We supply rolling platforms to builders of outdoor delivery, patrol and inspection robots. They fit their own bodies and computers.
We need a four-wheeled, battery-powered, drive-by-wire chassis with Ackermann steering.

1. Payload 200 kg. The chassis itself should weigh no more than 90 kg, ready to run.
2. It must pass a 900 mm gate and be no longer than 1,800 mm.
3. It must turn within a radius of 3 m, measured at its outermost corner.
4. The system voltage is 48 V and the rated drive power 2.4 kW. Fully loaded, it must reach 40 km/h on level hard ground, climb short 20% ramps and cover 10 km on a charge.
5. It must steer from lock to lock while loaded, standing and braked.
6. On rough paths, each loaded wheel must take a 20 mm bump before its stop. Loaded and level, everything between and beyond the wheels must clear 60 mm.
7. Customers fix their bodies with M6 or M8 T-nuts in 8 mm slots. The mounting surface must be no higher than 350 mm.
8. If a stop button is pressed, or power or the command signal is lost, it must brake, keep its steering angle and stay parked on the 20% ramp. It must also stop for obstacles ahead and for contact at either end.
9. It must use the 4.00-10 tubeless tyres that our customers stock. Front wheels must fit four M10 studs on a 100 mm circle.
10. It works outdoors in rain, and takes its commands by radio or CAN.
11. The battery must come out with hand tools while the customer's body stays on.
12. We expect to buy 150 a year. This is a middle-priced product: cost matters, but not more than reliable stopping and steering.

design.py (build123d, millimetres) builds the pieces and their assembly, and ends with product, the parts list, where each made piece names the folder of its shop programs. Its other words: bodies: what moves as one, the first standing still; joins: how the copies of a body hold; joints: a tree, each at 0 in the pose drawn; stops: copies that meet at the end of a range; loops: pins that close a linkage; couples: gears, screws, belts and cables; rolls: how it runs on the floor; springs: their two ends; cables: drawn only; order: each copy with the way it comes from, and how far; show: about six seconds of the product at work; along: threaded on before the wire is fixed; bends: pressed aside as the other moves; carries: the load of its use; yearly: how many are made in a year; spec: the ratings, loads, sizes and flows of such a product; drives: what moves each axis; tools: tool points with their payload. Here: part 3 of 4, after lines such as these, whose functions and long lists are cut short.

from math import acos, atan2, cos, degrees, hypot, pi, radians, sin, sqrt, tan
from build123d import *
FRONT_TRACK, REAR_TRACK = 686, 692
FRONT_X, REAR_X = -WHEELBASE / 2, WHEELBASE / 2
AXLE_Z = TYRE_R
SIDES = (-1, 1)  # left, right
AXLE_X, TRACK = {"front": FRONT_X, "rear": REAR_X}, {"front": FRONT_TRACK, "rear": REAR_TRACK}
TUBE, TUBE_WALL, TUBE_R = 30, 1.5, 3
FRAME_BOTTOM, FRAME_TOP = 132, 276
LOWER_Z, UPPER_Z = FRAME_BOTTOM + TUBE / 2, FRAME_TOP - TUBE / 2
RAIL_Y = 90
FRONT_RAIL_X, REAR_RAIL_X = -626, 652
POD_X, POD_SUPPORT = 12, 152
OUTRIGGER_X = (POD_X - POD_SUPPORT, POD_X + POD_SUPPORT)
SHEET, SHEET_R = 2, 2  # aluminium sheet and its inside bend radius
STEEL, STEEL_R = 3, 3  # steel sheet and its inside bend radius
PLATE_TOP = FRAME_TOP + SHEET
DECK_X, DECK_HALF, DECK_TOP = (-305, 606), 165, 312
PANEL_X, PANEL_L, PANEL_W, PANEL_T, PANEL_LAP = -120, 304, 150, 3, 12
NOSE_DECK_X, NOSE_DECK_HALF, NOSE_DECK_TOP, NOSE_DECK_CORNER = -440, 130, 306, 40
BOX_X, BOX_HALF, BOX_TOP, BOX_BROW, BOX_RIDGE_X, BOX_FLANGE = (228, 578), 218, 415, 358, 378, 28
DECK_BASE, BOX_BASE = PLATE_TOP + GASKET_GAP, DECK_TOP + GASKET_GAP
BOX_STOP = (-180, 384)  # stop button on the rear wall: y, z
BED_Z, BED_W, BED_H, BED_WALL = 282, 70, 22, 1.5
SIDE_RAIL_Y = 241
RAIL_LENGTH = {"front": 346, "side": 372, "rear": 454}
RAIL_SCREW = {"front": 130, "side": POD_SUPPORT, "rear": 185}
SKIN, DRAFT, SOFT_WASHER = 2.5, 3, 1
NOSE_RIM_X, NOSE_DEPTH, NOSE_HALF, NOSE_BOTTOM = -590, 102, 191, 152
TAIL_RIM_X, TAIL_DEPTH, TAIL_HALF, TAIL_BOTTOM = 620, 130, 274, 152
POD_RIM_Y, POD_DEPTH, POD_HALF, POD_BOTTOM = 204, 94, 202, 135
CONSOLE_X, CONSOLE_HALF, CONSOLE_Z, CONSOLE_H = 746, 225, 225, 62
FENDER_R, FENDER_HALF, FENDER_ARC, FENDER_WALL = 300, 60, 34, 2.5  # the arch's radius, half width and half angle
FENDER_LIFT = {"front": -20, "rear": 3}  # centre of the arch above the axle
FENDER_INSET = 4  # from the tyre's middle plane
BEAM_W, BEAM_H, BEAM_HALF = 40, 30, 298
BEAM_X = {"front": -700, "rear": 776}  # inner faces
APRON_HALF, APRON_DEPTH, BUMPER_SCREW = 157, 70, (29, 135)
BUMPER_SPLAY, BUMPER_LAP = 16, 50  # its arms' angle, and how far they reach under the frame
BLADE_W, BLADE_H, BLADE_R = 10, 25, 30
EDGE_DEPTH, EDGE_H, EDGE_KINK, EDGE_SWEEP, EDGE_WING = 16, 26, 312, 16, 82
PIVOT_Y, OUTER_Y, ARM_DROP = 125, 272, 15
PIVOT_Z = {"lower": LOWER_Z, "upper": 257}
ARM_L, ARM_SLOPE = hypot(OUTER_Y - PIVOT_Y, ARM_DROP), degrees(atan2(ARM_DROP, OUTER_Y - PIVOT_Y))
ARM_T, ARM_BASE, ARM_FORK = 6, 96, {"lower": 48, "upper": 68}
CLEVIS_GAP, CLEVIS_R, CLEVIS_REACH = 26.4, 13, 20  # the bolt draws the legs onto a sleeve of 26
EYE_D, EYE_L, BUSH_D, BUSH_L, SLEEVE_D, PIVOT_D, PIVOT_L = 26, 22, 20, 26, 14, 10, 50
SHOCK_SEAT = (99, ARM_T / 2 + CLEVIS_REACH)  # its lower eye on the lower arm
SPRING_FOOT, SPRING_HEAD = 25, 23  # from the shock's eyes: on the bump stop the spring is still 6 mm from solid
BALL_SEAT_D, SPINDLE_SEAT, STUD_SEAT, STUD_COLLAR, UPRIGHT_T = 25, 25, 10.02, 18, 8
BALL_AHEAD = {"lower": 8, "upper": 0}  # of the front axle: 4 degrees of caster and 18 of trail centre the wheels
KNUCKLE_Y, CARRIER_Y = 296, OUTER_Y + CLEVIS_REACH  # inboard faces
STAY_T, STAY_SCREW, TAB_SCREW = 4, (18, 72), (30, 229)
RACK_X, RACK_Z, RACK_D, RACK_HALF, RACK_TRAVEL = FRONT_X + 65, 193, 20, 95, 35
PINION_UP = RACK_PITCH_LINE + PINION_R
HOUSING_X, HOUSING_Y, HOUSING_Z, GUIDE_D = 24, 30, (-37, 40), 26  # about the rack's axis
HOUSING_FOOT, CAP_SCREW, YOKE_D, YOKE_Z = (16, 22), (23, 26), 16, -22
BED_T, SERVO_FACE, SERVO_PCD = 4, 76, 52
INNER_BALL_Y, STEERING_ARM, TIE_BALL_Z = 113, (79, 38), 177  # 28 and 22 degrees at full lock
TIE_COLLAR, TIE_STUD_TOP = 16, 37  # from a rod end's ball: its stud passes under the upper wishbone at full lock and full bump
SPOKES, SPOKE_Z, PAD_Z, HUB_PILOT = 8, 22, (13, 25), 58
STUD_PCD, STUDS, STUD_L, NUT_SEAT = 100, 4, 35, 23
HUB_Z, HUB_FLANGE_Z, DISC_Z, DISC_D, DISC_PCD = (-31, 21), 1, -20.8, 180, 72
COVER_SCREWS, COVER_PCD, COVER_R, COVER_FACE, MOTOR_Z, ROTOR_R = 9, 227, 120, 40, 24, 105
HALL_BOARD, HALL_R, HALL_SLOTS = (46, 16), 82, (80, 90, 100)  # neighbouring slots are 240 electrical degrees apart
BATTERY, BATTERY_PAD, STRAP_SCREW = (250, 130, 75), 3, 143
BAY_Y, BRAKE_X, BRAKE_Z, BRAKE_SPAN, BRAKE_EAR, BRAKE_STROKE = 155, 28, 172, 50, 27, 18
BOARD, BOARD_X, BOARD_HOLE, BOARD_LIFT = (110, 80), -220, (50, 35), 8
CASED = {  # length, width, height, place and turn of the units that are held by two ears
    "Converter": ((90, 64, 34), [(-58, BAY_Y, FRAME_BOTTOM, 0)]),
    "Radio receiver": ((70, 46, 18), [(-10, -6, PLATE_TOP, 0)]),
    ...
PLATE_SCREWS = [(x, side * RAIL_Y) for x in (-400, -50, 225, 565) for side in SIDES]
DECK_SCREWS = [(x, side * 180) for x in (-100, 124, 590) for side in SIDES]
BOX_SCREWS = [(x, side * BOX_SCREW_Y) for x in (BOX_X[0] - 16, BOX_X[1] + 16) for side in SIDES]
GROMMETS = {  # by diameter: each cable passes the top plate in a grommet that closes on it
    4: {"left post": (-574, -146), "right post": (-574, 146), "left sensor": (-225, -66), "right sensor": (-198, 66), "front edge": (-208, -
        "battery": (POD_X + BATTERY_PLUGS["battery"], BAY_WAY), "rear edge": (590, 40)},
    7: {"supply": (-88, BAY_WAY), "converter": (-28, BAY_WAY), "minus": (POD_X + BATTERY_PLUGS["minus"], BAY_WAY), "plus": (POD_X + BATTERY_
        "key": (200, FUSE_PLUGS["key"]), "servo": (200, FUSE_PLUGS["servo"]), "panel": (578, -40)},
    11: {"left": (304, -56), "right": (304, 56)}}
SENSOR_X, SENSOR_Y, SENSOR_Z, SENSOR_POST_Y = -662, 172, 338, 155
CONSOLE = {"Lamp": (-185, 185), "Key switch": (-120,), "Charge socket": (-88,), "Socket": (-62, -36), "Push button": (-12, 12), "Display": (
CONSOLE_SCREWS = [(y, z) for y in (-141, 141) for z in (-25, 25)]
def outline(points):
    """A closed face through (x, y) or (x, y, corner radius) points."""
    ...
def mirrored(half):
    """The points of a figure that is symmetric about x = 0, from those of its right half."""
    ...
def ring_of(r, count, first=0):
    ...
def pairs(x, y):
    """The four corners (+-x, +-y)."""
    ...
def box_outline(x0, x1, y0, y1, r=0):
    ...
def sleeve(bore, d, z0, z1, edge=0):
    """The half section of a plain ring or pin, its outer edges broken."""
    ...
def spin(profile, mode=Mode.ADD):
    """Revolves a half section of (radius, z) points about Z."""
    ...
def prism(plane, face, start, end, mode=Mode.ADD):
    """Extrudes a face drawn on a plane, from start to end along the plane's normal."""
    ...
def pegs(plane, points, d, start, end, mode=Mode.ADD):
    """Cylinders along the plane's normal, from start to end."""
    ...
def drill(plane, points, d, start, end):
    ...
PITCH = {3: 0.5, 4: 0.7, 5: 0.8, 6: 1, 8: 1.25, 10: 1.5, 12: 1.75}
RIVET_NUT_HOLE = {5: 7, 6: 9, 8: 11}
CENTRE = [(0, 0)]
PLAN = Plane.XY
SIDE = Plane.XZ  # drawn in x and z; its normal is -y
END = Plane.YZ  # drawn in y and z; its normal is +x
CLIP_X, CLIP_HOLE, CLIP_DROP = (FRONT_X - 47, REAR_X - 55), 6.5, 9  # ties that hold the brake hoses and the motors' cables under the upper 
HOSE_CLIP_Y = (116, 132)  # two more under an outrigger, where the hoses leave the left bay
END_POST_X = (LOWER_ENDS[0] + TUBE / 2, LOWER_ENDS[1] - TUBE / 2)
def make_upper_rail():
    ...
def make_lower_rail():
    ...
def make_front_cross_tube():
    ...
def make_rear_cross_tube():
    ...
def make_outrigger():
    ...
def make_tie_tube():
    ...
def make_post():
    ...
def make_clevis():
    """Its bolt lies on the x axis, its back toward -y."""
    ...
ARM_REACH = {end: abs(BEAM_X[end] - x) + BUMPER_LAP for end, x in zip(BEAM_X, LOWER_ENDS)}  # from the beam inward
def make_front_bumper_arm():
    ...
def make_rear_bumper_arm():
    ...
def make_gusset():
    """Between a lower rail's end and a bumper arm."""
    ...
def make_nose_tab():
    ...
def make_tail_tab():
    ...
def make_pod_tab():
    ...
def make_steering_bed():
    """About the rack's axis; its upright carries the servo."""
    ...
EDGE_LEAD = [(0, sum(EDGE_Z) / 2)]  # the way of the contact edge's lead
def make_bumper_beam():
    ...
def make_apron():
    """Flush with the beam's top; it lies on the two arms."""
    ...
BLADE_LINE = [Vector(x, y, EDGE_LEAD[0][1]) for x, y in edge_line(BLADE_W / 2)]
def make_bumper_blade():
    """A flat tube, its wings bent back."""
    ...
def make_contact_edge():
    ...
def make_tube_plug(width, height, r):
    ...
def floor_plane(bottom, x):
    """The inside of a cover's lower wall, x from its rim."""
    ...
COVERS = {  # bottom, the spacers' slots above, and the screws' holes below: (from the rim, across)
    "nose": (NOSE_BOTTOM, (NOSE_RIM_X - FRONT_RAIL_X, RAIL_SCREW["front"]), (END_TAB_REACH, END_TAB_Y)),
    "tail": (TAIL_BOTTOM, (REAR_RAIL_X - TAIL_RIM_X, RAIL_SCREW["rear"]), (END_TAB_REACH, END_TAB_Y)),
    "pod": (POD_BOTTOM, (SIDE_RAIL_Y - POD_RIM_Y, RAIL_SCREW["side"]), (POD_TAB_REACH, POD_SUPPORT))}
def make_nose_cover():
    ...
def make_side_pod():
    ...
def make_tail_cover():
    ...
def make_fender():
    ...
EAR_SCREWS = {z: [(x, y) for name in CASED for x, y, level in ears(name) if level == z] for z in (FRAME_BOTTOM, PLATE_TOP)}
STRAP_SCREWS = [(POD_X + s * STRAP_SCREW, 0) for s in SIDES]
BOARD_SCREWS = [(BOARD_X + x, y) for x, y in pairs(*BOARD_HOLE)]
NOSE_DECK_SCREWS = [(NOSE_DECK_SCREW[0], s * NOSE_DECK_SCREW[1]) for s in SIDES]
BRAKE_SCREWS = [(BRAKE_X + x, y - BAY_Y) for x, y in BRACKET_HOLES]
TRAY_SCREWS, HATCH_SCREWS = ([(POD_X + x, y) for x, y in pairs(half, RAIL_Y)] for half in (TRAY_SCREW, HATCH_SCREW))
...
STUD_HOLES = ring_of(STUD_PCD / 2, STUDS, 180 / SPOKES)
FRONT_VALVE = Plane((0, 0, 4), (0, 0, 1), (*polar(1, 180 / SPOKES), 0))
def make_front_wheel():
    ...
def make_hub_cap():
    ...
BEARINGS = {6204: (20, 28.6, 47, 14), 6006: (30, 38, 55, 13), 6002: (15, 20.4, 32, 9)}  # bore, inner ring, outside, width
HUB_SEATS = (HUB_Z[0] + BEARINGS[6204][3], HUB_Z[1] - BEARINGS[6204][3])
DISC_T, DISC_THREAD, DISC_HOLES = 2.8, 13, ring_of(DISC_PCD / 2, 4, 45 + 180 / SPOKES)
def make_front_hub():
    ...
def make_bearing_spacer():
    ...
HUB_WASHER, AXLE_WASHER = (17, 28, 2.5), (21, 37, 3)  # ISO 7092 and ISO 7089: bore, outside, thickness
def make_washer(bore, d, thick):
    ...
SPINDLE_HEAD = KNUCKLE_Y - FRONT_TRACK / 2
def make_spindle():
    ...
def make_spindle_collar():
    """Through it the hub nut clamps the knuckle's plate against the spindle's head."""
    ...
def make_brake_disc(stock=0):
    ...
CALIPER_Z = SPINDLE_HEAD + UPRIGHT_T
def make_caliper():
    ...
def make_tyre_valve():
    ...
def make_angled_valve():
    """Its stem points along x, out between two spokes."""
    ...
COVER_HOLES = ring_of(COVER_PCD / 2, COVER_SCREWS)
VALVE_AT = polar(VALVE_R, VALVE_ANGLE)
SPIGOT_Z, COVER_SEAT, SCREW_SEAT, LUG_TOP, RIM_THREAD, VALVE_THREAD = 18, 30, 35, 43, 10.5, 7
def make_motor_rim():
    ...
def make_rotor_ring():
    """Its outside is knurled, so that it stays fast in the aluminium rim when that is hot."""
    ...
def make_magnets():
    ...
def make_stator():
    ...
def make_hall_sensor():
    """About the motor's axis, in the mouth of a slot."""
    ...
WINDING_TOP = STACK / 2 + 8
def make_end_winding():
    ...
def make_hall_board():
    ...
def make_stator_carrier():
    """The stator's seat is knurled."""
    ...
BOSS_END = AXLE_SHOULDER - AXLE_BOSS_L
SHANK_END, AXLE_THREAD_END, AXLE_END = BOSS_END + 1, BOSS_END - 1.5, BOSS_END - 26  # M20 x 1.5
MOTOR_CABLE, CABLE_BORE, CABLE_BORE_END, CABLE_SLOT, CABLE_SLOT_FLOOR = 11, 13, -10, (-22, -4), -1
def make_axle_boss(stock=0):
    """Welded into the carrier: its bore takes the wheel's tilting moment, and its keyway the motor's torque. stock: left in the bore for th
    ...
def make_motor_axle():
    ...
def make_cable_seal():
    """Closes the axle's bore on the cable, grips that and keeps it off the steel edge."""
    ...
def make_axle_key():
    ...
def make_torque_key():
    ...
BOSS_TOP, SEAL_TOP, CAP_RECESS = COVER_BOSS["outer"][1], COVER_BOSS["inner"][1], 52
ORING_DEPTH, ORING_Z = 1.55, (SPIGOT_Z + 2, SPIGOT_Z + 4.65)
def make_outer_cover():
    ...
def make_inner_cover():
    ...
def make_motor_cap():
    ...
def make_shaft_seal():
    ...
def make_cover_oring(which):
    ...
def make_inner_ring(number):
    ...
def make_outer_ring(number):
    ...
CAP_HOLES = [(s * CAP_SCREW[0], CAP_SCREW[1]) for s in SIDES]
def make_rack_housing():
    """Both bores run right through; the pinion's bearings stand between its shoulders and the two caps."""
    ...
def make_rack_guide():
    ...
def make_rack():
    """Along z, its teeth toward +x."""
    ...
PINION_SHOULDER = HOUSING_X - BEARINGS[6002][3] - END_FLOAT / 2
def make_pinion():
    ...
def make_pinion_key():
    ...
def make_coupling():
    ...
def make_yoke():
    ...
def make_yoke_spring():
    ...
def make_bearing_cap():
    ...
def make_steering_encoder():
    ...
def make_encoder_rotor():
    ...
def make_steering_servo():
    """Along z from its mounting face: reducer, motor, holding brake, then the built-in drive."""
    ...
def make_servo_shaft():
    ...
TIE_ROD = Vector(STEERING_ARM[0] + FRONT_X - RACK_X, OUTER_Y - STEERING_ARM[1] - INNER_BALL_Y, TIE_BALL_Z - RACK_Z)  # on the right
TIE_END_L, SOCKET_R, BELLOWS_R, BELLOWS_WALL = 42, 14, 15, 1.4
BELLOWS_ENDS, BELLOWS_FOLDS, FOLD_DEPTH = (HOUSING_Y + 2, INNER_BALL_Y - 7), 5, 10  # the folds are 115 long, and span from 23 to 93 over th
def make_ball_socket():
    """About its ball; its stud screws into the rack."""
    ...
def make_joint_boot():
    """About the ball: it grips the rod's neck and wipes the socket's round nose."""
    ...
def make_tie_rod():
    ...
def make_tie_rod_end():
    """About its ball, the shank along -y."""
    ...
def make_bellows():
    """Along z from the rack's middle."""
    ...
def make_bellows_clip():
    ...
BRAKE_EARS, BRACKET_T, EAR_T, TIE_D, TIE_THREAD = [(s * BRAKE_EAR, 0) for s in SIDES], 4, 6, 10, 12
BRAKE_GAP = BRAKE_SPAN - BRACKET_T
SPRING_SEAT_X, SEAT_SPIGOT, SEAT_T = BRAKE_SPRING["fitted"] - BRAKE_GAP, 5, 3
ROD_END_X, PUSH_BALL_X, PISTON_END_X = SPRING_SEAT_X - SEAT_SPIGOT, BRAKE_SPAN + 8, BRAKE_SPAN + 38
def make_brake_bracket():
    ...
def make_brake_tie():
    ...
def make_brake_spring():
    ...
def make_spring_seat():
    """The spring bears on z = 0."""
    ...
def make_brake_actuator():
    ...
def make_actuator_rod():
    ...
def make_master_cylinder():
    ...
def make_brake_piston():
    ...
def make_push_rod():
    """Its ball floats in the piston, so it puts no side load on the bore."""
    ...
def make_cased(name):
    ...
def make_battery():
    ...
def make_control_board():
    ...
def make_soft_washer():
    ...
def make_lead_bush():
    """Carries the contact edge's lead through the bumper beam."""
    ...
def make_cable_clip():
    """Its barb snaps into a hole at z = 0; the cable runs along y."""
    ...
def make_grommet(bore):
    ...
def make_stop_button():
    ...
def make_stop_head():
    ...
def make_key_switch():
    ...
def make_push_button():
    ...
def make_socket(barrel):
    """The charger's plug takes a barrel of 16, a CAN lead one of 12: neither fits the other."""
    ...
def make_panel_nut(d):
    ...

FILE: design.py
def snap_in(name, rim, height):
    w, h = (v / 2 for v in CONSOLE_WINDOWS[name])
    with BuildPart() as p:
        prism(PLAN, box_outline(-w - rim, w + rim, -h - 4, h + 4, 4), 0, height)
        fillet(p.edges().group_by(Axis.Z)[-1], min(height - 1, 3))
        prism(PLAN, box_outline(0.1 - w, w - 0.1, 0.1 - h, h - 0.1, 1), -18, 0)
        for s in SIDES:  # sprung barbs
            prism(SIDE, outline([(s * (w - 1), -SHEET), (s * (w + 0.5), -SHEET), (s * (w - 1), -10)]), -4, 4)
    return p.part


def make_lamp():
    return snap_in("Lamp", 8, 12)


def make_display():
    return snap_in("Display", 3, 3)


def make_box_vent():
    return turned([(0, -8), (5.6, -8), (6.4, -SHEET), (6, -SHEET), (6, 0), (8, 0), (8, 2), (6, 4), (0, 4)])


SENSOR_PORTS = [(s * (SENSOR_Y - SENSOR_POST_Y), 0) for s in SIDES]


def make_infrared_sensor():
    with BuildPart() as p:
        prism(END, box_outline(-36, 36, -12, 12, 7), -11, 11)
        drill(END, SENSOR_PORTS, 5, 1, 11)
        prism(END, box_outline(-30, 30, -8, 8, 6), -11, -10, Mode.SUBTRACT)
    return p.part


def make_sensor_window():
    with BuildPart() as p:
        prism(END, box_outline(-30, 30, -8, 8, 6), -12, -10)
    return p.part


# ================================================================ standard fasteners
CAP_HEAD = {3: (5.5, 2.5), 4: (7, 3), 5: (8.5, 4), 6: (10, 5), 8: (13, 6)}  # across, key
BUTTON_HEAD = {4: (7.6, 2.2, 2.5), 5: (9.5, 2.75, 3), 6: (10.5, 3.3, 4), 8: (14, 4.4, 5)}  # across, high, key
HEXAGON = {4: 7, 10: 16, 16: 24, 20: 30}


def shank(d, length):
    return [(0, -length), (d / 2 - 0.4, -length), (d / 2, 0.4 - length), (d / 2, 0)]


def hexagon(across):
    return outline(ring_of(across / sqrt(3), 6))


def make_cap_screw(d, length):
    head, key = CAP_HEAD[d]
    with BuildPart() as p:
        spin([*shank(d, length), (head / 2, 0), (head / 2, 0.9 * d), (0.45 * head, d), (0, d)])
        prism(PLAN, hexagon(key), 0.45 * d, d, Mode.SUBTRACT)
    return p.part


def make_button_screw(d, length):
    head, high, key = BUTTON_HEAD[d]
    with BuildPart() as p:
        spin([*shank(d, length), (head / 2, 0), (head / 2, 0.15 * high), (0.4 * head, 0.6 * high), (0.62 * key, high), (0, high)])
        prism(PLAN, hexagon(key), 0.4 * high, high, Mode.SUBTRACT)
    return p.part


def make_hex_bolt(d, length):
    with BuildPart() as p:
        spin([*shank(d, length), (0, 0)])
        prism(PLAN, hexagon(HEXAGON[d]), 0, 0.64 * d)
    return p.part


def make_nut(d, high, collar=0):
    with BuildPart() as p:
        prism(PLAN, hexagon(HEXAGON[d]), 0, high)
        if collar:
            pegs(PLAN, CENTRE, 0.92 * HEXAGON[d], high, high + collar)
        drill(PLAN, CENTRE, d, 0, high + collar)
    return p.part


def make_wheel_nut():
    with BuildPart() as p:  # DIN 6923
        spin([(0, 0), (10.9, 0), (10.9, 1.5), (7.5, 3), (0, 3)])
        prism(PLAN, hexagon(15), 0, 10)
        drill(PLAN, CENTRE, 10, 0, 10)
    return p.part


def make_wheel_stud():
    return turned([(0, -3.5), (7, -3.5), (7.5, -3), (7.5, 0), (5.12, 0), (5.12, 10), (5, 11), (5, STUD_L - 0.6), (4.4, STUD_L), (0, STUD_L)])


def make_clinch_nut():
    return turned([(2.5, -0.9), (3.2, -0.9), (3.2, 0), (4.35, 0), (4.35, 2), (2.5, 2)])


def make_standoff(d, across, length):
    return turned(sleeve(d, across, 0, length))


def make_rivet_nut(d):
    """Its flush head is at z = 0."""
    return turned(sleeve(d, RIVET_NUT_HOLE[d], -12, 0))  # its knurl, and the bulge that setting raises behind the wall, are left off


def make_t_nut():
    with BuildPart() as p:
        prism(END, outline(mirrored([(6.5, -7), (6.5, -3), (3.9, -3), (3.9, -1)])), -8, 8)
        drill(PLAN, CENTRE, 5, -8, 0)
    return p.part


# ================================================================ where the copies stand
def facing(origin, z, x=None):
    """A place whose z axis points that way."""
    return Plane(origin=origin, z_dir=z, x_dir=x).location if x else Plane(origin=origin, z_dir=z).location


def on(plane, points, height=0, flip=False):
    return [plane.location * Pos(x, y, height) * Rot(180 * flip, 0, 0) for x, y in points]


def each(places, *inner):
    return [outer * place for outer in places for place in inner]


def copies(piece, places):
    return [place * piece for place in places]


def turn(side):
    return Rot(0, 0, 0 if side > 0 else 180)


FLIP, ALONG_X, ALONG_Y, UPRIGHT, CROSSWISE = Rot(180, 0, 0), Rot(0, 90, 0), Rot(-90, 0, 0), Rot(90, 0, 0), Rot(0, 0, 90)
CORNERS = [(end, side) for end in ("front", "rear") for side in SIDES]
CORNER = [Pos(AXLE_X[end], 0, 0) * turn(side) for end, side in CORNERS]  # +y is outward
ARM = {level: each(CORNER, Pos(0, PIVOT_Y, z) * Rot(-ARM_SLOPE, 0, 0)) for level, z in PIVOT_Z.items()}
WHEEL = [c * Pos(0, TRACK[end] / 2, AXLE_Z) * ALONG_Y for c, (end, _) in zip(CORNER, CORNERS)]
FRONT_WHEELS, MOTORS = WHEEL[:2], WHEEL[2:]
CALIPERS = [facing((FRONT_X, s * FRONT_TRACK / 2, AXLE_Z), (0, s, 0), (1, 0, 0)) for s in SIDES]
WHEEL_BEARINGS = each(FRONT_WHEELS, Pos(0, 0, HUB_Z[0]), Pos(0, 0, HUB_SEATS[1])) + each(MOTORS, Pos(0, 0, MOTOR_Z))
TIES = [*((x, LOWER_Z) for x in (*END_POST_X, REAR_X)), *((x, UPPER_Z) for x in (FRONT_X, *OUTRIGGER_X, REAR_X))]

# every pivot: (corner, what it joins, level, the clevis's place with its bolt along x, pointing away from the head)
# The inner pivots have their heads inward, which leaves the damper's bolt its own length to come out in.
INNER_PIVOTS = [(k, "frame", level, CORNER[k] * Pos(s * ARM_BASE, PIVOT_Y, z) * Rot(0, 90 - 90 * s, 0)) for k in range(4) for level, z in PIVOT_Z.items() for s in SIDES]
OUTER_PIVOTS = [(k, "carrier", level, CORNER[k] * Pos(s * ARM_FORK[level], OUTER_Y, z - ARM_DROP) * Rot(180, 90 + 90 * s, 0)) for k in (2, 3) for level, z in PIVOT_Z.items() for s in SIDES]
SHOCK_PIVOTS = [(k, "frame", "shock", CORNER[k] * Pos(0, PIVOT_Y, PIVOT_Z["upper"])) for k in range(4)]
SHOCK_PIVOTS += [(k, "arm", "shock", ARM["lower"][k] * Pos(0, *SHOCK_SEAT) * UPRIGHT * Rot(0, 180 * (side < 0), 0)) for k, (_, side) in enumerate(CORNERS)]  # heads ahead, clear of the tie rods
PIVOTS = INNER_PIVOTS + OUTER_PIVOTS + SHOCK_PIVOTS
CLEVISES = [place for *_, place in PIVOTS]
EYES = each(CLEVISES[:len(INNER_PIVOTS + OUTER_PIVOTS)], ALONG_X)
CLEVIS_X = CLEVIS_GAP / 2 + STEEL
SHOCK_Y, SHOCK_Z = PIVOT_Y + shock_eye(0)[0], LOWER_Z + shock_eye(0)[1]
SHOCKS = each(CORNER, facing((0, SHOCK_Y, SHOCK_Z), (0, PIVOT_Y - SHOCK_Y, PIVOT_Z["upper"] - SHOCK_Z), (1, 0, 0)))
ARM_TIPS = [ARM[level][k] * Pos(-s * BALL_AHEAD[level], ARM_L, 0) for k, s in enumerate(SIDES) for level in PIVOT_Z]
BALLS = [Pos(tip.position) for tip in ARM_TIPS]

TIE_BALLS = [Pos(FRONT_X + STEERING_ARM[0], s * (OUTER_Y - STEERING_ARM[1]), TIE_BALL_Z) for s in SIDES]
TIE_WAYS = [Vector(TIE_ROD.X, s * TIE_ROD.Y, TIE_ROD.Z).normalized() for s in SIDES]
TIE_RODS = [facing((RACK_X, s * INNER_BALL_Y, RACK_Z), way) for s, way in zip(SIDES, TIE_WAYS)]
TIE_ENDS = [facing(ball.position, Vector(0, 0, 1) - way * way.Z, way.cross(Vector(0, 0, 1))) for ball, way in zip(TIE_BALLS, TIE_WAYS)]
LUG_UP = STUD_COLLAR + UPRIGHT_T / 2
FENDERS = [c * Pos(0, TRACK[end] / 2 - FENDER_INSET, AXLE_Z + FENDER_LIFT[end]) for c, (end, _) in zip(CORNER, CORNERS)]
STAY_SCREWS = [c * Pos(x, (KNUCKLE_Y if end == "front" else CARRIER_Y) - STAY_T, AXLE_Z + z) * UPRIGHT for c, (end, _) in zip(CORNER, CORNERS) for x, z in STAY_HOLES]

CLIPS = [Pos(x, s * RAIL_Y, FRAME_TOP - TUBE) for x in CLIP_X for s in SIDES] + [Pos(OUTRIGGER_X[0], -y, FRAME_TOP - TUBE) * CROSSWISE for y in HOSE_CLIP_Y]

GEAR = Pos(RACK_X, 0, RACK_Z)
PINION = GEAR * Pos(0, 0, PINION_UP) * ALONG_X
SERVO = PINION * Pos(0, 0, SERVO_FACE)
PINION_BEARINGS = each([PINION], Pos(0, 0, -PINION_SHOULDER - BEARINGS[6002][3]), Pos(0, 0, PINION_SHOULDER))
RACK_ENDS = [GEAR * Rot(-90 * s, 0, 0) for s in SIDES]
HOUSING_FACES = [GEAR * facing((s * HOUSING_X, 0, 0), (s, 0, 0), (0, s, 0)) for s in SIDES]
BRAKE = Pos(BRAKE_X, -BAY_Y, BRAKE_Z)

BUMPERS = [Pos(BEAM_X["front"], 0, FRAME_BOTTOM) * turn(-1), Pos(BEAM_X["rear"], 0, FRAME_BOTTOM)]
ARM_TOPS = each(BUMPERS, *(Pos(-BUMPER_SCREW[0], s * BUMPER_SCREW[1], -STEEL) * Rot(0, 0, s * BUMPER_SPLAY) for s in SIDES))
BUMPER_ARMS = [top * Pos(0, 0, -TUBE / 2) * Rot(180 * (n % 2 == 0), 0, 0) for n, top in enumerate(ARM_TOPS)]
GUSSETS = [bumper * Pos(BUMPER_LAP / 2 - ARM_REACH[end], s * y, 0) for bumper, end, y in zip(BUMPERS, BEAM_X, (RAIL_Y + 8, RAIL_Y)) for s in SIDES]
BLADE_ENDS = each(BUMPERS, Pos(BLADE_LINE[0]) * Rot(0, 0, EDGE_SWEEP), Pos(BLADE_LINE[-1]) * Rot(0, 0, 180 - EDGE_SWEEP))
COVER_AT = {"nose": [Pos(NOSE_RIM_X, 0, 0) * turn(-1)], "tail": [Pos(TAIL_RIM_X, 0, 0)], "pod": [Pos(POD_X, s * POD_RIM_Y, 0) * Rot(0, 0, 90 * s) for s in SIDES]}
TABS = {which: each(COVER_AT[which], *on(floor_plane(bottom, x), [(0, s * y) for s in SIDES])) for which, (bottom, _, (x, y)) in COVERS.items()}
SKIRT_SEATS, FENDER_SEATS = each(sum(TABS.values(), []), Pos(0, 0, -SKIN) * FLIP), each(FENDERS, *on(TAB_FACE, TAB_HOLES))
RAILS = {"front": [Pos(FRONT_RAIL_X, 0, BED_Z) * CROSSWISE], "side": [Pos(POD_X, s * SIDE_RAIL_Y, BED_Z) for s in SIDES], "rear": [Pos(REAR_RAIL_X, 0, BED_Z) * CROSSWISE]}
RAIL_ENDS = [place for which in RAILS for place in each(RAILS[which], *(turn(s) * Pos(RAIL_LENGTH[which] / 2, 0, 0) for s in SIDES))]
RAIL_FEET = [place for which in RAILS for place in each(RAILS[which], *(Pos(s * RAIL_SCREW[which], 0, 0) for s in SIDES))]
RAIL_SUM = FRONT_RAIL_X + REAR_RAIL_X  # what stands at x on the front rail stands at RAIL_SUM - x on the rear one, turned round
SENSOR_FEET = [Pos(FRONT_RAIL_X, s * SENSOR_POST_Y, BED_Z + BED_H) for s in SIDES] + [Pos(REAR_RAIL_X, s * SENSOR_POST_Y, BED_Z + BED_H) * turn(-1) for s in SIDES]
SENSORS = [Pos(SENSOR_X, s * SENSOR_Y, SENSOR_Z) for s in SIDES] + [Pos(RAIL_SUM - SENSOR_X, s * SENSOR_Y, SENSOR_Z) * turn(-1) for s in SIDES]
CONSOLE_FACE = END.offset(CONSOLE_X).shift_origin((CONSOLE_X, 0, CONSOLE_Z))
FITTINGS = {name: on(CONSOLE_FACE, [(y, 0) for y in places]) for name, places in CONSOLE.items()}
STOPS = FITTINGS["Stop button"] + on(END, [BOX_STOP], BOX_X[1])
BEHIND = Pos(0, 0, -SHEET - 4)
UNITS = {name: [Pos(x, y, z) * Rot(0, 0, angle) for x, y, z, angle in places] for name, (_, places) in CASED.items()}
HALL_BOARDS = each(MOTORS, Pos(0, HALL_R, -WINDING_TOP) * FLIP)
CLINCH_NUTS = (on(PLAN, EAR_SCREWS[FRAME_BOTTOM] + STRAP_SCREWS, FRAME_BOTTOM - SHEET, True), on(PLAN, DECK_SCREWS + EAR_SCREWS[PLATE_TOP], FRAME_TOP, True),
               on(PLAN, BOX_SCREWS, DECK_TOP - SHEET, True), each(FENDERS, *on(TAB_FACE, TAB_HOLES, -FENDER_WALL - STAY_T, True)))  # in tray and hatch, top plate, deck and stays

if __name__ == "__main__":
    assembly = Compound(children=[
        *copies(make_upper_rail(), [Pos(0, s * RAIL_Y, UPPER_Z) for s in SIDES]),  # Upper rail
        *copies(make_lower_rail(), [Pos(0, s * RAIL_Y, LOWER_Z) for s in SIDES]),  # Lower rail
        Pos(FRONT_RAIL_X, 0, UPPER_Z) * CROSSWISE * make_front_cross_tube(),  # Front cross tube-1
        Pos(REAR_RAIL_X, 0, UPPER_Z) * CROSSWISE * make_rear_cross_tube(),  # Rear cross tube-1
        *copies(make_outrigger(), [Pos(x, 0, UPPER_Z) * Rot(0, 0, 90 * s) for s in SIDES for x in OUTRIGGER_X]),  # Outrigger
        *copies(make_tie_tube(), [Pos(x, 0, z) * CROSSWISE for x, z in TIES]),  # Tie tube
        *copies(make_post(), [Pos(x, s * RAIL_Y, (LOWER_Z + UPPER_Z) / 2) * ALONG_X for s in SIDES for x in (*END_POST_X, *OUTRIGGER_X)]),  # Post
        *copies(make_clevis(), CLEVISES),  # Clevis
        *copies(make_gusset(), GUSSETS),  # Gusset
        *copies(make_front_bumper_arm(), BUMPER_ARMS[:2]),  # Front bumper arm
        *copies(make_rear_bumper_arm(), BUMPER_ARMS[2:]),  # Rear bumper arm
        *copies(make_nose_tab(), TABS["nose"]),  # Nose tab
        *copies(make_tail_tab(), TABS["tail"]),  # Tail tab
        *copies(make_pod_tab(), TABS["pod"]),  # Pod tab
        GEAR * make_steering_bed(),  # Steering bed-1
        *copies(make_rivet_nut(5), on(PLAN, PLATE_SCREWS, FRAME_TOP)),  # Rivet nut M5
        *copies(make_rivet_nut(6), each(RAIL_FEET, Pos(0, 0, FRAME_TOP - BED_Z)) + on(PLAN, TRAY_SCREWS + HATCH_SCREWS, FRAME_BOTTOM, True)),  # Rivet nut M6
        *copies(make_rivet_nut(8), ARM_TOPS),  # Rivet nut M8
        *copies(make_cable_clip(), CLIPS),  # Cable clip
        *copies(make_front_lower_wishbone(), [ARM["lower"][0] * Rot(0, 180, 0), ARM["lower"][1]]),  # Front lower wishbone
        *copies(make_front_upper_wishbone(), ARM["upper"][:2]),  # Front upper wishbone
        *copies(make_rear_lower_wishbone(), ARM["lower"][2:]),  # Rear lower wishbone
        *copies(make_rear_upper_wishbone(), ARM["upper"][2:]),  # Rear upper wishbone
        *copies(make_pivot_eye(), EYES),  # Pivot eye
        *copies(make_bush(), each(EYES, Pos(0, 0, EYE_L / 2), FLIP * Pos(0, 0, EYE_L / 2))),  # Pivot bush
        *copies(make_bush_sleeve(), EYES),  # Bush sleeve
        *copies(make_hex_bolt(PIVOT_D, PIVOT_L), each(CLEVISES, Pos(-CLEVIS_X, 0, 0) * Rot(0, -90, 0))),  # Pivot bolt
        *copies(make_nut(10, 8.4, 3), each(CLEVISES, Pos(CLEVIS_X, 0, 0) * ALONG_X)),  # Pivot nut
        *copies(make_damper(), SHOCKS),  # Damper
        *copies(make_damper_rod(), SHOCKS),  # Damper rod
        *copies(make_preload_collar(), each(SHOCKS, Pos(0, 0, SPRING_TOP))),  # Preload collar
        *copies(make_road_spring(), each(SHOCKS, Pos(0, 0, SPRING_FOOT))),  # Road spring
        *copies(make_ball_joint(), ARM_TIPS),  # Ball joint
        *copies(make_circlip(), each(ARM_TIPS, Pos(0, 0, ARM_T / 2))),  # Circlip
        *copies(make_ball_stud(), BALLS),  # Ball stud
        *copies(make_nut(10, 8.4, 3), each(BALLS, Pos(0, 0, STUD_COLLAR + UPRIGHT_T)) + each(TIE_BALLS, Pos(0, 0, TIE_COLLAR + UPRIGHT_T))),  # Stud nut
        *copies(make_knuckle_plate(), [Pos(FRONT_X, s * (KNUCKLE_Y + UPRIGHT_T / 2), AXLE_Z) * UPRIGHT for s in SIDES]),  # Knuckle plate
        *copies(make_knuckle_lug(), [ball * Pos(0, 0, LUG_UP) * turn(ball.position.Y) for ball in BALLS]),  # Knuckle lug
        *copies(make_steering_arm(), [Pos(FRONT_X, s * OUTER_Y, TIE_BALL_Z + TIE_COLLAR + UPRIGHT_T / 2) * Rot(180 * (s < 0), 0, 0) for s in SIDES]),  # Steering arm
        *copies(make_spindle(), FRONT_WHEELS),  # Spindle
        *copies(make_front_hub(), FRONT_WHEELS),  # Front hub
        *copies(make_inner_ring(6204), WHEEL_BEARINGS),  # Wheel bearing inner
        *copies(make_outer_ring(6204), WHEEL_BEARINGS),  # Wheel bearing outer
        *copies(make_spindle_collar(), FRONT_WHEELS),  # Spindle collar
        *copies(make_bearing_spacer(), FRONT_WHEELS),  # Bearing spacer
        *copies(make_washer(*HUB_WASHER), each(FRONT_WHEELS, Pos(0, 0, HUB_Z[1]))),  # Hub washer
        *copies(make_nut(16, 11, 5), each(FRONT_WHEELS, Pos(0, 0, HUB_Z[1] + HUB_WASHER[2]))),  # Hub nut
        *copies(make_brake_disc(), FRONT_WHEELS),  # Brake disc
        *copies(make_button_screw(6, 12), each(FRONT_WHEELS, *on(PLAN, DISC_HOLES, DISC_Z, True))),  # Disc screw
        *copies(make_caliper(), CALIPERS),  # Caliper
        *copies(make_cap_screw(8, 20), each(CALIPERS, *on(PLAN, CALIPER_HOLES, SPINDLE_HEAD, True))),  # Caliper screw
        *copies(make_wheel_stud(), each(FRONT_WHEELS, *on(PLAN, STUD_HOLES, HUB_FLANGE_Z))),  # Wheel stud
        *copies(make_wheel_nut(), each(FRONT_WHEELS, *on(PLAN, STUD_HOLES, PAD_Z[1] - 1))),  # Wheel nut
        *copies(make_front_wheel(), FRONT_WHEELS),  # Front wheel
        *copies(make_hub_cap(), FRONT_WHEELS),  # Hub cap
        *copies(make_tyre(), WHEEL),  # Tyre
        *copies(make_angled_valve(), each(FRONT_WHEELS, *on(FRONT_VALVE, CENTRE, BARREL_R + 0.3, True))),  # Angled valve
        *copies(make_tyre_valve(), each(MOTORS, Pos(*VALVE_AT, MOTOR_Z))),  # Tyre valve
        *copies(make_motor_carrier(), each(CORNER[2:], Pos(0, CARRIER_Y + UPRIGHT_T / 2, AXLE_Z) * UPRIGHT)),  # Motor carrier
        *copies(make_motor_axle(), MOTORS),  # Motor axle
        *copies(make_axle_boss(), MOTORS),  # Axle boss
        *copies(make_torque_key(), MOTORS),  # Torque key
        *copies(make_washer(*AXLE_WASHER), each(MOTORS, Pos(0, 0, BOSS_END) * FLIP)),  # Axle washer
        *copies(make_nut(20, 14, 6), each(MOTORS, Pos(0, 0, BOSS_END - AXLE_WASHER[2]) * FLIP)),  # Axle nut
        *copies(make_cable_seal(), each(MOTORS, Pos(0, 0, AXLE_END))),  # Cable seal
        *copies(make_axle_key(), MOTORS),  # Axle key
        *copies(make_stator_carrier(), MOTORS),  # Stator carrier
        *copies(make_stator(), MOTORS),  # Stator
        *copies(make_end_winding(), each(MOTORS, Pos(), FLIP)),  # End winding
        *copies(make_hall_sensor(), each(MOTORS, *(Rot(0, 0, angle) for angle in HALL_SLOTS))),  # Hall sensor
        *copies(make_hall_board(), HALL_BOARDS),  # Hall board
        *copies(make_motor_rim(), MOTORS),  # Motor rim
        *copies(make_rotor_ring(), MOTORS),  # Rotor ring
        *copies(make_magnets(), MOTORS),  # Rotor magnets
        *copies(make_outer_cover(), MOTORS),  # Outer cover
        *copies(make_inner_cover(), each(MOTORS, FLIP)),  # Inner cover
        *copies(make_cover_oring("outer"), each(MOTORS, Pos(0, 0, sum(ORING_Z) / 2))),  # Cover O-ring
        *copies(make_cover_oring("inner"), each(MOTORS, Pos(0, 0, -sum(ORING_Z) / 2))),  # Inner O-ring
        *copies(make_cap_screw(5, 20), each(each(MOTORS, Pos(), FLIP), *on(PLAN, COVER_HOLES, SCREW_SEAT))),  # Cover screw
        *copies(make_inner_ring(6006), each(MOTORS, FLIP * Pos(0, 0, MOTOR_Z))),  # Motor bearing inner
        *copies(make_outer_ring(6006), each(MOTORS, FLIP * Pos(0, 0, MOTOR_Z))),  # Motor bearing outer
        *copies(make_shaft_seal(), each(MOTORS, Pos(0, 0, -SEAL_TOP))),  # Shaft seal
        *copies(make_motor_cap(), MOTORS),  # Motor cap
        GEAR * make_rack_housing(),  # Rack housing-1
        *copies(make_cap_screw(6, 16), each([GEAR], *on(PLAN, pairs(*HOUSING_FOOT), HOUSING_Z[0] - BED_T, True))),  # Housing screw
        *copies(make_rack_guide(), RACK_ENDS),  # Rack guide
        GEAR * facing((0, 0, 0), (0, 1, 0), (0, 0, 1)) * make_rack(),  # Rack-1
        PINION * make_pinion(),  # Pinion-1
        *copies(make_inner_ring(6002), PINION_BEARINGS),  # Pinion bearing inner
        *copies(make_outer_ring(6002), PINION_BEARINGS),  # Pinion bearing outer
        PINION * make_pinion_key(),  # Pinion key-1
        PINION * make_coupling(),  # Coupling-1
        GEAR * make_yoke(),  # Yoke-1
        GEAR * Pos(0, 0, HOUSING_Z[0]) * make_yoke_spring(),  # Yoke spring-1
        HOUSING_FACES[0] * make_steering_encoder(),  # Steering encoder-1
        PINION * make_encoder_rotor(),  # Encoder rotor-1
        HOUSING_FACES[1] * make_bearing_cap(),  # Bearing cap-1
        *copies(make_cap_screw(4, 12), each(HOUSING_FACES, *on(PLAN, CAP_HOLES, STEEL))),  # Cap screw
        SERVO * make_steering_servo(),  # Steering servo-1
        SERVO * make_servo_shaft(),  # Servo shaft-1
        *copies(make_cap_screw(5, 12), each([SERVO], *on(PLAN, ring_of(SERVO_PCD / 2, 4, 45), -BED_T, True))),  # Servo screw
        *copies(make_ball_socket(), each(RACK_ENDS, Pos(0, 0, INNER_BALL_Y))),  # Ball socket
        *copies(make_tie_rod(), TIE_RODS),  # Tie rod
        *copies(make_joint_boot(), TIE_RODS),  # Joint boot
        *copies(make_bellows(), RACK_ENDS),  # Bellows
        *copies(make_bellows_clip(), each(RACK_ENDS, Pos(0, 0, BELLOWS_ENDS[0] + 1), Pos(0, 0, BELLOWS_ENDS[1] - 6))),  # Bellows clip
        *copies(make_nut(10, 5), each(TIE_RODS, Pos(0, 0, TIE_ROD.length - TIE_END_L - 5))),  # Jam nut
        *copies(make_tie_rod_end(), TIE_ENDS),  # Tie rod end
        *copies(make_tie_rod_stud(), TIE_BALLS),  # Tie rod stud
        Pos() * make_tray(),  # Tray-1
        Pos() * make_battery_hatch(),  # Battery hatch-1
        *copies(make_button_screw(6, 12), on(PLAN, TRAY_SCREWS + HATCH_SCREWS, FRAME_BOTTOM - SHEET, True)),  # Tray screw
        *copies(make_button_screw(5, 8), on(PLAN, BRAKE_SCREWS, FRAME_BOTTOM - SHEET, True)),  # Bracket screw
        Pos(POD_X, 0, FRAME_BOTTOM + BATTERY_PAD) * make_battery(),  # Battery-1
        Pos(POD_X, 0, FRAME_BOTTOM) * make_battery_pad(),  # Battery pad-1
        Pos(POD_X, 0, FRAME_BOTTOM + BATTERY_PAD + BATTERY[2]) * make_strap_pad(),  # Strap pad-1
        Pos(POD_X, 0, FRAME_BOTTOM) * make_battery_strap(),  # Battery strap-1
        BRAKE * make_brake_bracket(),  # Brake bracket-1
        BRAKE * make_brake_actuator(),  # Brake actuator-1
        BRAKE * make_actuator_rod(),  # Actuator rod-1
        BRAKE * make_master_cylinder(),  # Master cylinder-1
        BRAKE * make_brake_piston(),  # Brake piston-1
        BRAKE * make_push_rod(),  # Push rod-1
        BRAKE * Pos(-BRAKE_GAP, 0, 0) * ALONG_X * make_brake_spring(),  # Brake spring-1
        BRAKE * Pos(SPRING_SEAT_X, 0, 0) * ALONG_X * make_spring_seat(),  # Spring seat-1
        *copies(make_brake_tie(), each([BRAKE], *on(END, BRAKE_EARS))),  # Brake tie
        *copies(make_cap_screw(5, 20), each([BRAKE], *(place for s in SIDES for place in on(END, BRAKE_EARS, s * (BRAKE_SPAN + EAR_T), s < 0)))),  # Brake screw
        *copies(make_cased("Reservoir"), UNITS["Reservoir"]),  # Reservoir
        *copies(make_cased("Converter"), UNITS["Converter"]),  # Converter
        *copies(make_cased("Radio receiver"), UNITS["Radio receiver"]),  # Radio receiver
        *copies(make_cased("Fuse holder"), UNITS["Fuse holder"]),  # Fuse holder
        *copies(make_cased("Contactor"), UNITS["Contactor"]),  # Contactor
        *copies(make_cased("Motor drive"), UNITS["Motor drive"]),  # Motor drive
        *copies(make_button_screw(5, 8), [place for z, points in EAR_SCREWS.items() for place in on(PLAN, points, z + 3)] + on(PLAN, STRAP_SCREWS, FRAME_BOTTOM + SHEET)),  # Unit screw
        *copies(make_clinch_nut(), sum(CLINCH_NUTS, [])),  # Clinch nut
        Pos() * make_top_plate(),  # Top plate-1
        *copies(make_button_screw(5, 12), on(PLAN, PLATE_SCREWS, PLATE_TOP)),  # Plate screw
        *copies(make_grommet(7), on(PLAN, GROMMETS[7].values(), FRAME_TOP)),  # Grommet
        *copies(make_grommet(4), on(PLAN, GROMMETS[4].values(), FRAME_TOP)),  # Sensor grommet
        *copies(make_grommet(MOTOR_CABLE), on(PLAN, GROMMETS[MOTOR_CABLE].values(), FRAME_TOP)),  # Motor grommet
        *copies(make_standoff(3, 4.2, BOARD_LIFT), on(PLAN, BOARD_SCREWS, FRAME_TOP)),  # Board standoff
        Pos(BOARD_X, 0, FRAME_TOP + BOARD_LIFT) * make_control_board(),  # Control board-1
        *copies(make_cap_screw(3, 6), on(PLAN, BOARD_SCREWS, FRAME_TOP + BOARD_LIFT + 1.6)),  # Board screw
        *copies(make_standoff(5, 7.1, NOSE_DECK_TOP - SHEET - FRAME_TOP), on(PLAN, NOSE_DECK_SCREWS, FRAME_TOP)),  # Deck standoff
        Pos(0, 0, PLATE_TOP) * make_deck_gasket(),  # Deck gasket-1
        Pos() * make_deck(),  # Deck-1
        Pos(PANEL_X, 0, DECK_TOP) * make_deck_panel(),  # Deck panel-1
        Pos() * make_nose_deck(),  # Nose deck-1
        *copies(make_button_screw(5, 10), on(PLAN, DECK_SCREWS, DECK_BASE + SHEET) + on(PLAN, NOSE_DECK_SCREWS, NOSE_DECK_TOP) + on(PLAN, BOX_SCREWS, BOX_BASE + SHEET)),  # Deck screw
        Pos(0, 0, DECK_TOP) * make_box_gasket(),  # Box gasket-1
        Pos() * make_box_shell(),  # Box shell-1
        Pos() * make_left_box_side(),  # Left box side-1
        Pos() * make_right_box_side(),  # Right box side-1
        Pos(BOX_X[0], 0, BOX_VENT_Z) * Rot(0, -90, 0) * make_box_vent(),  # Box vent-1
        COVER_AT["nose"][0] * make_nose_cover(),  # Nose cover-1
        COVER_AT["tail"][0] * make_tail_cover(),  # Tail cover-1
        *copies(make_side_pod(), COVER_AT["pod"]),  # Side pod
        *copies(make_button_screw(5, 10), each(SKIRT_SEATS, Pos(0, 0, SOFT_WASHER))),  # Skirt screw
        CONSOLE_FACE.location * make_control_panel(),  # Control panel-1
        *copies(make_button_screw(4, 10), on(CONSOLE_FACE, CONSOLE_SCREWS)),  # Panel screw
        *copies(make_nut(4, 3.2, 1.8), on(CONSOLE_FACE, CONSOLE_SCREWS, -SHEET - SKIN, True)),  # Panel nut
        *copies(make_lamp(), FITTINGS["Lamp"]),  # Lamp
        *copies(make_display(), FITTINGS["Display"]),  # Display
        *copies(make_key_switch(), FITTINGS["Key switch"]),  # Key switch
        *copies(make_push_button(), FITTINGS["Push button"]),  # Push button
        *copies(make_socket(16), FITTINGS["Charge socket"]),  # Charge socket
        *copies(make_socket(12), FITTINGS["Socket"]),  # Socket
        *copies(make_stop_button(), STOPS),  # Stop button
        *copies(make_stop_head(), STOPS),  # Stop head
        *copies(make_panel_nut(22), each(FITTINGS["Key switch"] + STOPS, BEHIND)),  # Ring nut M22
        *copies(make_panel_nut(16), each(FITTINGS["Charge socket"] + FITTINGS["Socket"] + FITTINGS["Push button"], BEHIND)),  # Ring nut M16
        *copies(make_rail_spacer(), each(RAIL_FEET, Pos(0, 0, FRAME_TOP - BED_Z))),  # Rail spacer
        RAILS["front"][0] * make_front_rail_bed(),  # Front rail bed-1
        *copies(make_side_rail_bed(), RAILS["side"]),  # Side rail bed
        RAILS["rear"][0] * make_rear_rail_bed(),  # Rear rail bed-1
        RAILS["front"][0] * make_front_rail(),  # Front rail-1
        *copies(make_side_rail(), RAILS["side"]),  # Side rail
        RAILS["rear"][0] * make_rear_rail(),  # Rear rail-1
        *copies(make_cap_screw(6, 25), each(RAIL_FEET, Pos(0, 0, SLOT_FLOOR))),  # Rail screw
        *copies(make_bed_cap(), RAIL_ENDS),  # Bed cap
        *copies(make_rail_cap(), RAIL_ENDS),  # Rail cap
        *copies(make_t_nut(), each(SENSOR_FEET, CROSSWISE)),  # T-nut
        *copies(make_sensor_post(), SENSOR_FEET),  # Sensor post
        *copies(make_infrared_sensor(), SENSORS),  # Infrared sensor
        *copies(make_sensor_window(), SENSORS),  # Sensor window

        *copies(make_button_screw(5, 10), each(SENSOR_FEET, Pos(0, 0, POST_T)) + each(SENSOR_FEET, Pos(POST_X + POST_T - FRONT_RAIL_X, 0, SENSOR_Z - BED_Z - BED_H) * ALONG_X)),  # Sensor screw
        *copies(make_bumper_beam(), BUMPERS),  # Bumper beam
        *copies(make_bumper_blade(), BUMPERS),  # Bumper blade
        *copies(make_apron(), BUMPERS),  # Apron
        *copies(make_button_screw(8, 12), each(BUMPERS, *(Pos(-BUMPER_SCREW[0], s * BUMPER_SCREW[1], 0) for s in SIDES))),  # Bumper screw
        *copies(make_tube_plug(BLADE_W, BLADE_H, 2), BLADE_ENDS),  # Blade plug
        *copies(make_tube_plug(BEAM_W, BEAM_H, TUBE_R), each(BUMPERS, *(Pos(BEAM_W / 2, s * BEAM_HALF, -BEAM_H / 2) * turn(s) for s in SIDES))),  # Beam plug
        *copies(make_contact_edge(), BUMPERS),  # Contact edge
        *copies(make_lead_bush(), each(BUMPERS, *on(END, EDGE_LEAD))),  # Lead bush
        *copies(make_front_fender_stay(), FENDERS[:2]),  # Front fender stay
        *copies(make_rear_fender_stay(), FENDERS[2:]),  # Rear fender stay
        *copies(make_button_screw(6, 12), STAY_SCREWS),  # Stay screw
        *copies(make_fender(), FENDERS),  # Fender
        *copies(make_button_screw(5, 10), each(FENDER_SEATS, Pos(0, 0, SOFT_WASHER))),  # Fender screw
        *copies(make_soft_washer(), FENDER_SEATS + SKIRT_SEATS),  # Soft washer
    ])


# ================================================================ the product
BLACK, BLUE, WHITE, ZINC, BRIGHT = "black paint", "#3f4c9e paint", "#f3efe6 plastic", "zinc steel", "aluminium"
S235, S355, SHEET_ALU, BAR_ALU, CAST_ALU, PROFILE_ALU = "mild steel S235", "structural steel S355", "aluminium 5052-H32", "aluminium 6061-T6", "aluminium A356", "aluminium 6063-T6"
MADE = [
    (S235, BLACK, "Upper rail, Lower rail, Front cross tube, Rear cross tube, Outrigger, Tie tube, Post, Clevis, Gusset, Front bumper arm, Rear bumper arm, Nose tab, Tail tab, Pod tab, Steering bed, Bumper beam, Bumper blade, Apron, Pivot eye, Sensor post"),
    (S355, BLACK, "Front lower wishbone, Front upper wishbone, Rear lower wishbone, Rear upper wishbone, Knuckle plate, Knuckle lug, Steering arm, Motor carrier, Axle boss"),
    (S235, ZINC, "Spindle collar, Bearing spacer, Rotor ring, Bearing cap, Brake bracket, Brake tie, Spring seat"), ("alloy steel 42CrMo4", "blackened steel", "Spindle, Motor axle"), ("steel C45", "steel", "Rack, Pinion"),
    ("stainless steel 420", "stainless steel", "Brake disc"), ("spring steel", BLACK, "Road spring, Brake spring"), ("spring steel", "steel", "Yoke spring"), ("phosphor bronze", "bronze", "Rack guide"), ("acetal (POM)", "white plastic", "Yoke"),
    (BAR_ALU, BRIGHT, "Hub cap, Motor cap, Stator carrier, Rack housing, Rail spacer"), (BAR_ALU, "black anodised aluminium", "Front hub"), (CAST_ALU, BRIGHT, "Front wheel"), (CAST_ALU, BLACK, "Motor rim, Outer cover, Inner cover"),
    (SHEET_ALU, BLACK, "Top plate, Tray, Battery hatch, Battery strap, Front fender stay, Rear fender stay"), (SHEET_ALU, BLUE, "Deck, Nose deck, Box shell, Left box side, Right box side"), (SHEET_ALU, "#1f2a55 paint", "Control panel"),
    (PROFILE_ALU, BLUE, "Front rail bed, Side rail bed, Rear rail bed"), (PROFILE_ALU, BRIGHT, "Front rail, Side rail, Rear rail"),
    ("ASA", WHITE, "Nose cover, Tail cover, Side pod, Fender"), ("ASA", "#3f4c9e plastic", "Bed cap"), ("acrylic", "black plastic", "Deck panel"), ("foam", "black foam", "Battery pad, Strap pad, Deck gasket, Box gasket"),
    ("FR4", "green", "Control board, Hall board")]
# Every screw without a lock nut is put in with threadlocker, and the tyre valves with thread sealant. The axle nuts are tightened to 60 N m.
STANDARD = {
    "Pivot nut": "ISO7040 M10", "Stud nut": "ISO7040 M10", "Jam nut": "ISO4035 M10", "Axle washer": "ISO7089 M20",
    "Wheel bearing inner": "BEARING 6204", "Wheel bearing outer": "BEARING 6204", "Pinion bearing inner": "BEARING 6002", "Pinion bearing outer": "BEARING 6002",
    "Disc screw": "ISO7380 M6x12", "Caliper screw": "ISO4762 M8x20", "Cover screw": "ISO4762 M5x20", "Housing screw": "ISO4762 M6x16", "Cap screw": "ISO4762 M4x12", "Servo screw": "ISO4762 M5x12", "Tray screw": "ISO7380 M6x12",
    "Brake screw": "ISO4762 M5x20", "Bracket screw": "ISO7380 M5x8", "Unit screw": "ISO7380 M5x8", "Plate screw": "ISO7380 M5x12", "Board screw": "ISO4762 M3x6", "Deck screw": "ISO7380 M5x10", "Skirt screw": "ISO7380 M5x10", "Panel screw": "ISO7380 M4x10",
    "Panel nut": "ISO10511 M4", "Rail screw": "ISO4762 M6x25", "Sensor screw": "ISO7380 M5x10", "Bumper screw": "ISO7380 M8x12", "Stay screw": "ISO7380 M6x12", "Fender screw": "ISO7380 M5x10",
    "Clinch nut": "CLINCH M5", "Board standoff": "STANDOFF M3x8", "Deck standoff": "STANDOFF M5x28", "Cover O-ring": "ORING 209x2", "Inner O-ring": "ORING 205x2"}


def thread(d, start, end, male=False, pitch=None):
    return {"male": male, "d": d, "pitch": pitch or PITCH[d], "from": start, "to": end}


def axial(d, z0, z1, male=False, pitch=None, at=CENTRE):
    return [thread(d, [x, y, z0], [x, y, z1], male, pitch) for x, y in at]


def unit(what, finish, material, grams, threads=None):
    return {"bought": what, "finish": finish, "material": material, "grams": grams, **({"threads": threads} if threads else {})}


DAMPER, BALL_JOINT, BEARING_6006 = "gas damper, 143 between eyes, stroke 33, with bushed eyes and bump rubber", "suspension ball joint M10, press-in, with boot", "sealed ball bearing 6006-2RS, 30 x 55 x 13"
STATOR, SERVO_UNIT = "hub motor stator 48 V 1200 W, 193 x 35, 36 slots, wound", "servo gear motor 48 V 100 W with power-off holding brake, CAN drive and 50:1 planetary reducer"
ENCODER, INNER_JOINT, ROD_END = "absolute hollow-shaft encoder 5 V 14 bit", "inner tie rod ball joint M12, with boot and rod M10", "tie rod end ball joint M10"
ACTUATOR, MASTER = "ball screw linear actuator 12 V 80 W 1000 N, stroke 20, with CAN drive and a clutch 12 V 6 W that frees the rod without current", "brake master cylinder, bore 14, with floating push rod M8"
STOP, SENSOR = "emergency stop button 22 mm, 2 NC, 48 V 6 A", "infrared distance sensor 12 V 0.5 W"
STUD_THREAD, TIE_STUD_THREAD = (axial(10, collar + UPRIGHT_T - 2.5, top, True) for collar, top in ((STUD_COLLAR, STUD_TOP), (TIE_COLLAR, TIE_STUD_TOP)))
ROD_TIP = TIE_ROD.length - TIE_END_L + 18
BOUGHT = {
    "Rivet nut M5": unit("flush rivet nut M5", ZINC, "steel", 2, axial(5, 0, -12)), "Rivet nut M6": unit("flush rivet nut M6", ZINC, "steel", 3, axial(6, 0, -12)),
    "Rivet nut M8": unit("flush rivet nut M8", ZINC, "steel", 5, axial(8, 0, -12)), "Cable clip": unit("push-mount cable tie for a hole of 6.5", "black plastic", "PA6", 1),
    "Pivot bush": unit("flanged plain bush 14 x 20 x 10, self-lubricating, bore D11 once pressed in", "black plastic", "acetal (POM)", 3), "Bush sleeve": unit("ground spacer sleeve 10.2 x 14 x 26", "stainless steel", "stainless steel", 14),
    "Pivot bolt": unit("hexagon bolt ISO 4014 M10 x 50, 8.8", ZINC, "steel", 40, axial(PIVOT_D, 26 - PIVOT_L, -PIVOT_L, True)),
    "Hub nut": unit("nylon-insert lock nut DIN 985 M16 x 1.5", ZINC, "steel", 33, axial(16, 0, 11, pitch=1.5)), "Hub washer": unit("hardened washer ISO 7092 16, 300 HV", ZINC, "steel", 8),
    "Motor bearing inner": unit(BEARING_6006, "steel", "steel", 42), "Motor bearing outer": unit(BEARING_6006, "steel", "steel", 74),
    "Damper": unit(DAMPER, "black paint", "aluminium", 120, axial(COLLAR_THREAD, SPRING_TOP + 5, SPRING_TOP - 8, True, 1)), "Damper rod": unit(DAMPER, "chrome", "steel", 100),
    "Preload collar": unit("coil-over preload collar M33 x 1", BRIGHT, "aluminium", 10, axial(COLLAR_THREAD, 0, COLLAR_T, pitch=1)),
    "Ball joint": unit(BALL_JOINT, "blackened steel", "steel", 55), "Ball stud": unit(BALL_JOINT, ZINC, "steel", 45, STUD_THREAD),
    "Circlip": unit("circlip DIN 471 25 x 1.2", "blackened steel", "spring steel", 2) | {"flexible": True},
    "Wheel stud": unit("knurled press-in wheel stud M10 x 35", "blackened steel", "steel", 26, axial(10, 11, STUD_L, True)),
    "Wheel nut": unit("serrated flange nut DIN 6923 M10", "blackened steel", "steel", 11, axial(10, 0, 10)), "Axle nut": unit("nylon-insert lock nut DIN 985 M20 x 1.5", ZINC, "steel", 60, axial(20, 0, 14, pitch=1.5)),
    "Caliper": unit("hydraulic brake caliper, two pistons of 26, with pads", BLACK, "aluminium", 420, axial(8, CALIPER_Z, CALIPER_Z + 11, at=CALIPER_HOLES)),
    "Tyre": unit("tubeless tyre 4.00-10", "black rubber", "rubber", 2900), "Tyre valve": unit("screw-in tyre valve M8 with cap", "chrome", "brass", 10, axial(8, 0, -5, True)),
    "Angled valve": unit("screw-in tyre valve M8, 90 degrees, with cap", "chrome", "brass", 16, axial(8, 0, -5, True)), "Torque key": unit("parallel key DIN 6885 A 8 x 7 x 25", "steel", "steel", 10),
    "Axle key": unit("parallel key DIN 6885 A 8 x 7 x 20", "steel", "steel", 8), "Pinion key": unit("parallel key DIN 6885 A 5 x 5 x 14", "steel", "steel", 3),
    "Stator": unit(STATOR, "steel", "steel", 3200), "End winding": unit(STATOR, "copper", "copper", 250), "Rotor magnets": unit("rotor magnet set for a hub motor, 48 poles of NdFeB", "nickel", "NdFeB", 420),
    "Hall sensor": unit("Hall latch sensor SS41F 5 V", "black plastic", "PA6", 0.1),
    "Shaft seal": unit("radial lip seal 30 x 47 x 6", "black rubber", "rubber NBR", 9), "Cable seal": unit("push-in cable seal 13 x 11", "black rubber", "rubber EPDM", 1),
    "Coupling": unit("Oldham coupling with keyed clamp hubs 14 x 14, 40 N m, for 0.5 of offset", BRIGHT, "aluminium", 70),
    "Steering encoder": unit(ENCODER, "dark grey paint", "aluminium", 70), "Encoder rotor": unit(ENCODER, "steel", "steel", 12),
    "Steering servo": unit(SERVO_UNIT, BLACK, "aluminium", 1850, axial(5, 0, 11, at=ring_of(SERVO_PCD / 2, 4, 45))), "Servo shaft": unit(SERVO_UNIT, "steel", "steel", 70),
    "Ball socket": unit(INNER_JOINT, ZINC, "steel", 100, axial(12, RACK_HALF - INNER_BALL_Y, RACK_HALF - INNER_BALL_Y - 14, True)), "Tie rod": unit(INNER_JOINT, ZINC, "steel", 95, axial(10, ROD_TIP - 35, ROD_TIP, True)),
    "Tie rod end": unit(ROD_END, "blackened steel", "steel", 75, [thread(10, [0, -TIE_END_L, 0], [0, -20, 0])]), "Tie rod stud": unit(ROD_END, ZINC, "steel", 45, TIE_STUD_THREAD),
    "Joint boot": unit(INNER_JOINT, "black rubber", "rubber CR", 3), "Bellows": unit("steering rack bellows 30 / 30, 39 to 115 long", "black rubber", "rubber CR", 28), "Bellows clip": unit("ear clip 33", "stainless steel", "stainless steel", 3),
    "Battery": unit("lithium battery 48 V 10 Ah 80 A, with protection, thermistor and CAN", "#24407a plastic", "ABS", 3400),
    "Brake actuator": unit(ACTUATOR, "grey paint", "aluminium", 680), "Actuator rod": unit(ACTUATOR, "steel", "steel", 100, [thread(8, [ROD_END_X, 0, 0], [ROD_END_X - 16, 0, 0])]),
    "Master cylinder": unit(MASTER, BRIGHT, "aluminium", 130), "Brake piston": unit(MASTER, "steel", "steel", 35), "Push rod": unit(MASTER, ZINC, "steel", 25, [thread(8, [SPRING_SEAT_X, 0, 0], [ROD_END_X - 12, 0, 0], True)]),
    "Reservoir": unit("brake fluid reservoir 35 ml, with vented cap", "white plastic", "PP", 30), "Converter": unit("DC-DC converter 48 V to 12 V 10 A, fused", BRIGHT, "aluminium", 260),
    "Radio receiver": unit("radio and 4G receiver 12 V 2 W", "dark grey plastic", "ABS", 60), "Fuse holder": unit("fuse holder 58 V with negative bus and fuses of 70 A, 2 x 35 A, 2 x 7.5 A and 5 A", "black plastic", "PA6", 120),
    "Contactor": unit("DC contactor 48 V 100 A with precharge resistor, coil 12 V 3 W", "black plastic", "PA6", 190), "Motor drive": unit("brushless motor drive 48 V 30 A, 130 A phase peak, CAN", BRIGHT, "aluminium", 700),
    "Grommet": unit("sealing grommet 32 x 7", "black rubber", "rubber EPDM", 5), "Sensor grommet": unit("sealing grommet 12 x 4", "black rubber", "rubber EPDM", 1),
    "Motor grommet": unit("sealing grommet 32 x 11", "black rubber", "rubber EPDM", 5), "Box vent": unit("snap-in breather plug 12", "black plastic", "PA6", 2),
    "Soft washer": unit("rubber washer 5 x 11 x 1", "white rubber", "rubber EPDM", 0.1), "Lead bush": unit("cable bush 8 x 4.5 x 50", "black rubber", "rubber EPDM", 2),
    "Lamp": unit("snap-in LED tail lamp 12 V 2 W", "#2a1c1e plastic", "PC", 25), "Display": unit("snap-in battery gauge 12 V 0.3 W", "#2c4656 plastic", "ABS", 20),
    "Key switch": unit("key switch 22 mm, 48 V 10 A", "chrome", "zinc", 50, axial(22, 0, -14, True, 1)), "Push button": unit("push button 16 mm, 12 V 2 A", "stainless steel", "stainless steel", 15, axial(16, 0, -12, True, 1)),
    "Charge socket": unit("three-pole charging socket 16 mm, 60 V 10 A, with shrouded contacts", "black plastic", "zinc", 12, axial(16, 0, -12, True, 1)),
    "Socket": unit("five-pole CAN socket M12, A-coded, for a hole of 16, 30 V 2 A", "black plastic", "zinc", 12, axial(16, 0, -12, True, 1)),
    "Stop button": unit(STOP, "chrome", "zinc", 50, axial(22, 0, -14, True, 1)), "Stop head": unit(STOP, "#d8362c plastic", "PC", 10),
    "Ring nut M22": unit("panel ring nut M22 x 1", ZINC, "brass", 6, axial(22, 0, 4, pitch=1)), "Ring nut M16": unit("panel ring nut M16 x 1", ZINC, "brass", 4, axial(16, 0, 4, pitch=1)),
    "Rail cap": unit("push-in end cap for a 40 x 20 profile", "black plastic", "PA6", 3), "T-nut": unit("T-nut M5 for slot 8", ZINC, "steel", 6, axial(5, -1, -7)),
    "Beam plug": unit("push-in tube plug 40 x 30", "black plastic", "LDPE", 5), "Blade plug": unit("push-in tube plug 25 x 10", "black plastic", "LDPE", 1),
    "Infrared sensor": unit(SENSOR, "black plastic", "ABS", 40, [thread(5, [11, y, 0], [1, y, 0]) for y, _ in SENSOR_PORTS]), "Sensor window": unit(SENSOR, "white plastic", "PC", 2),
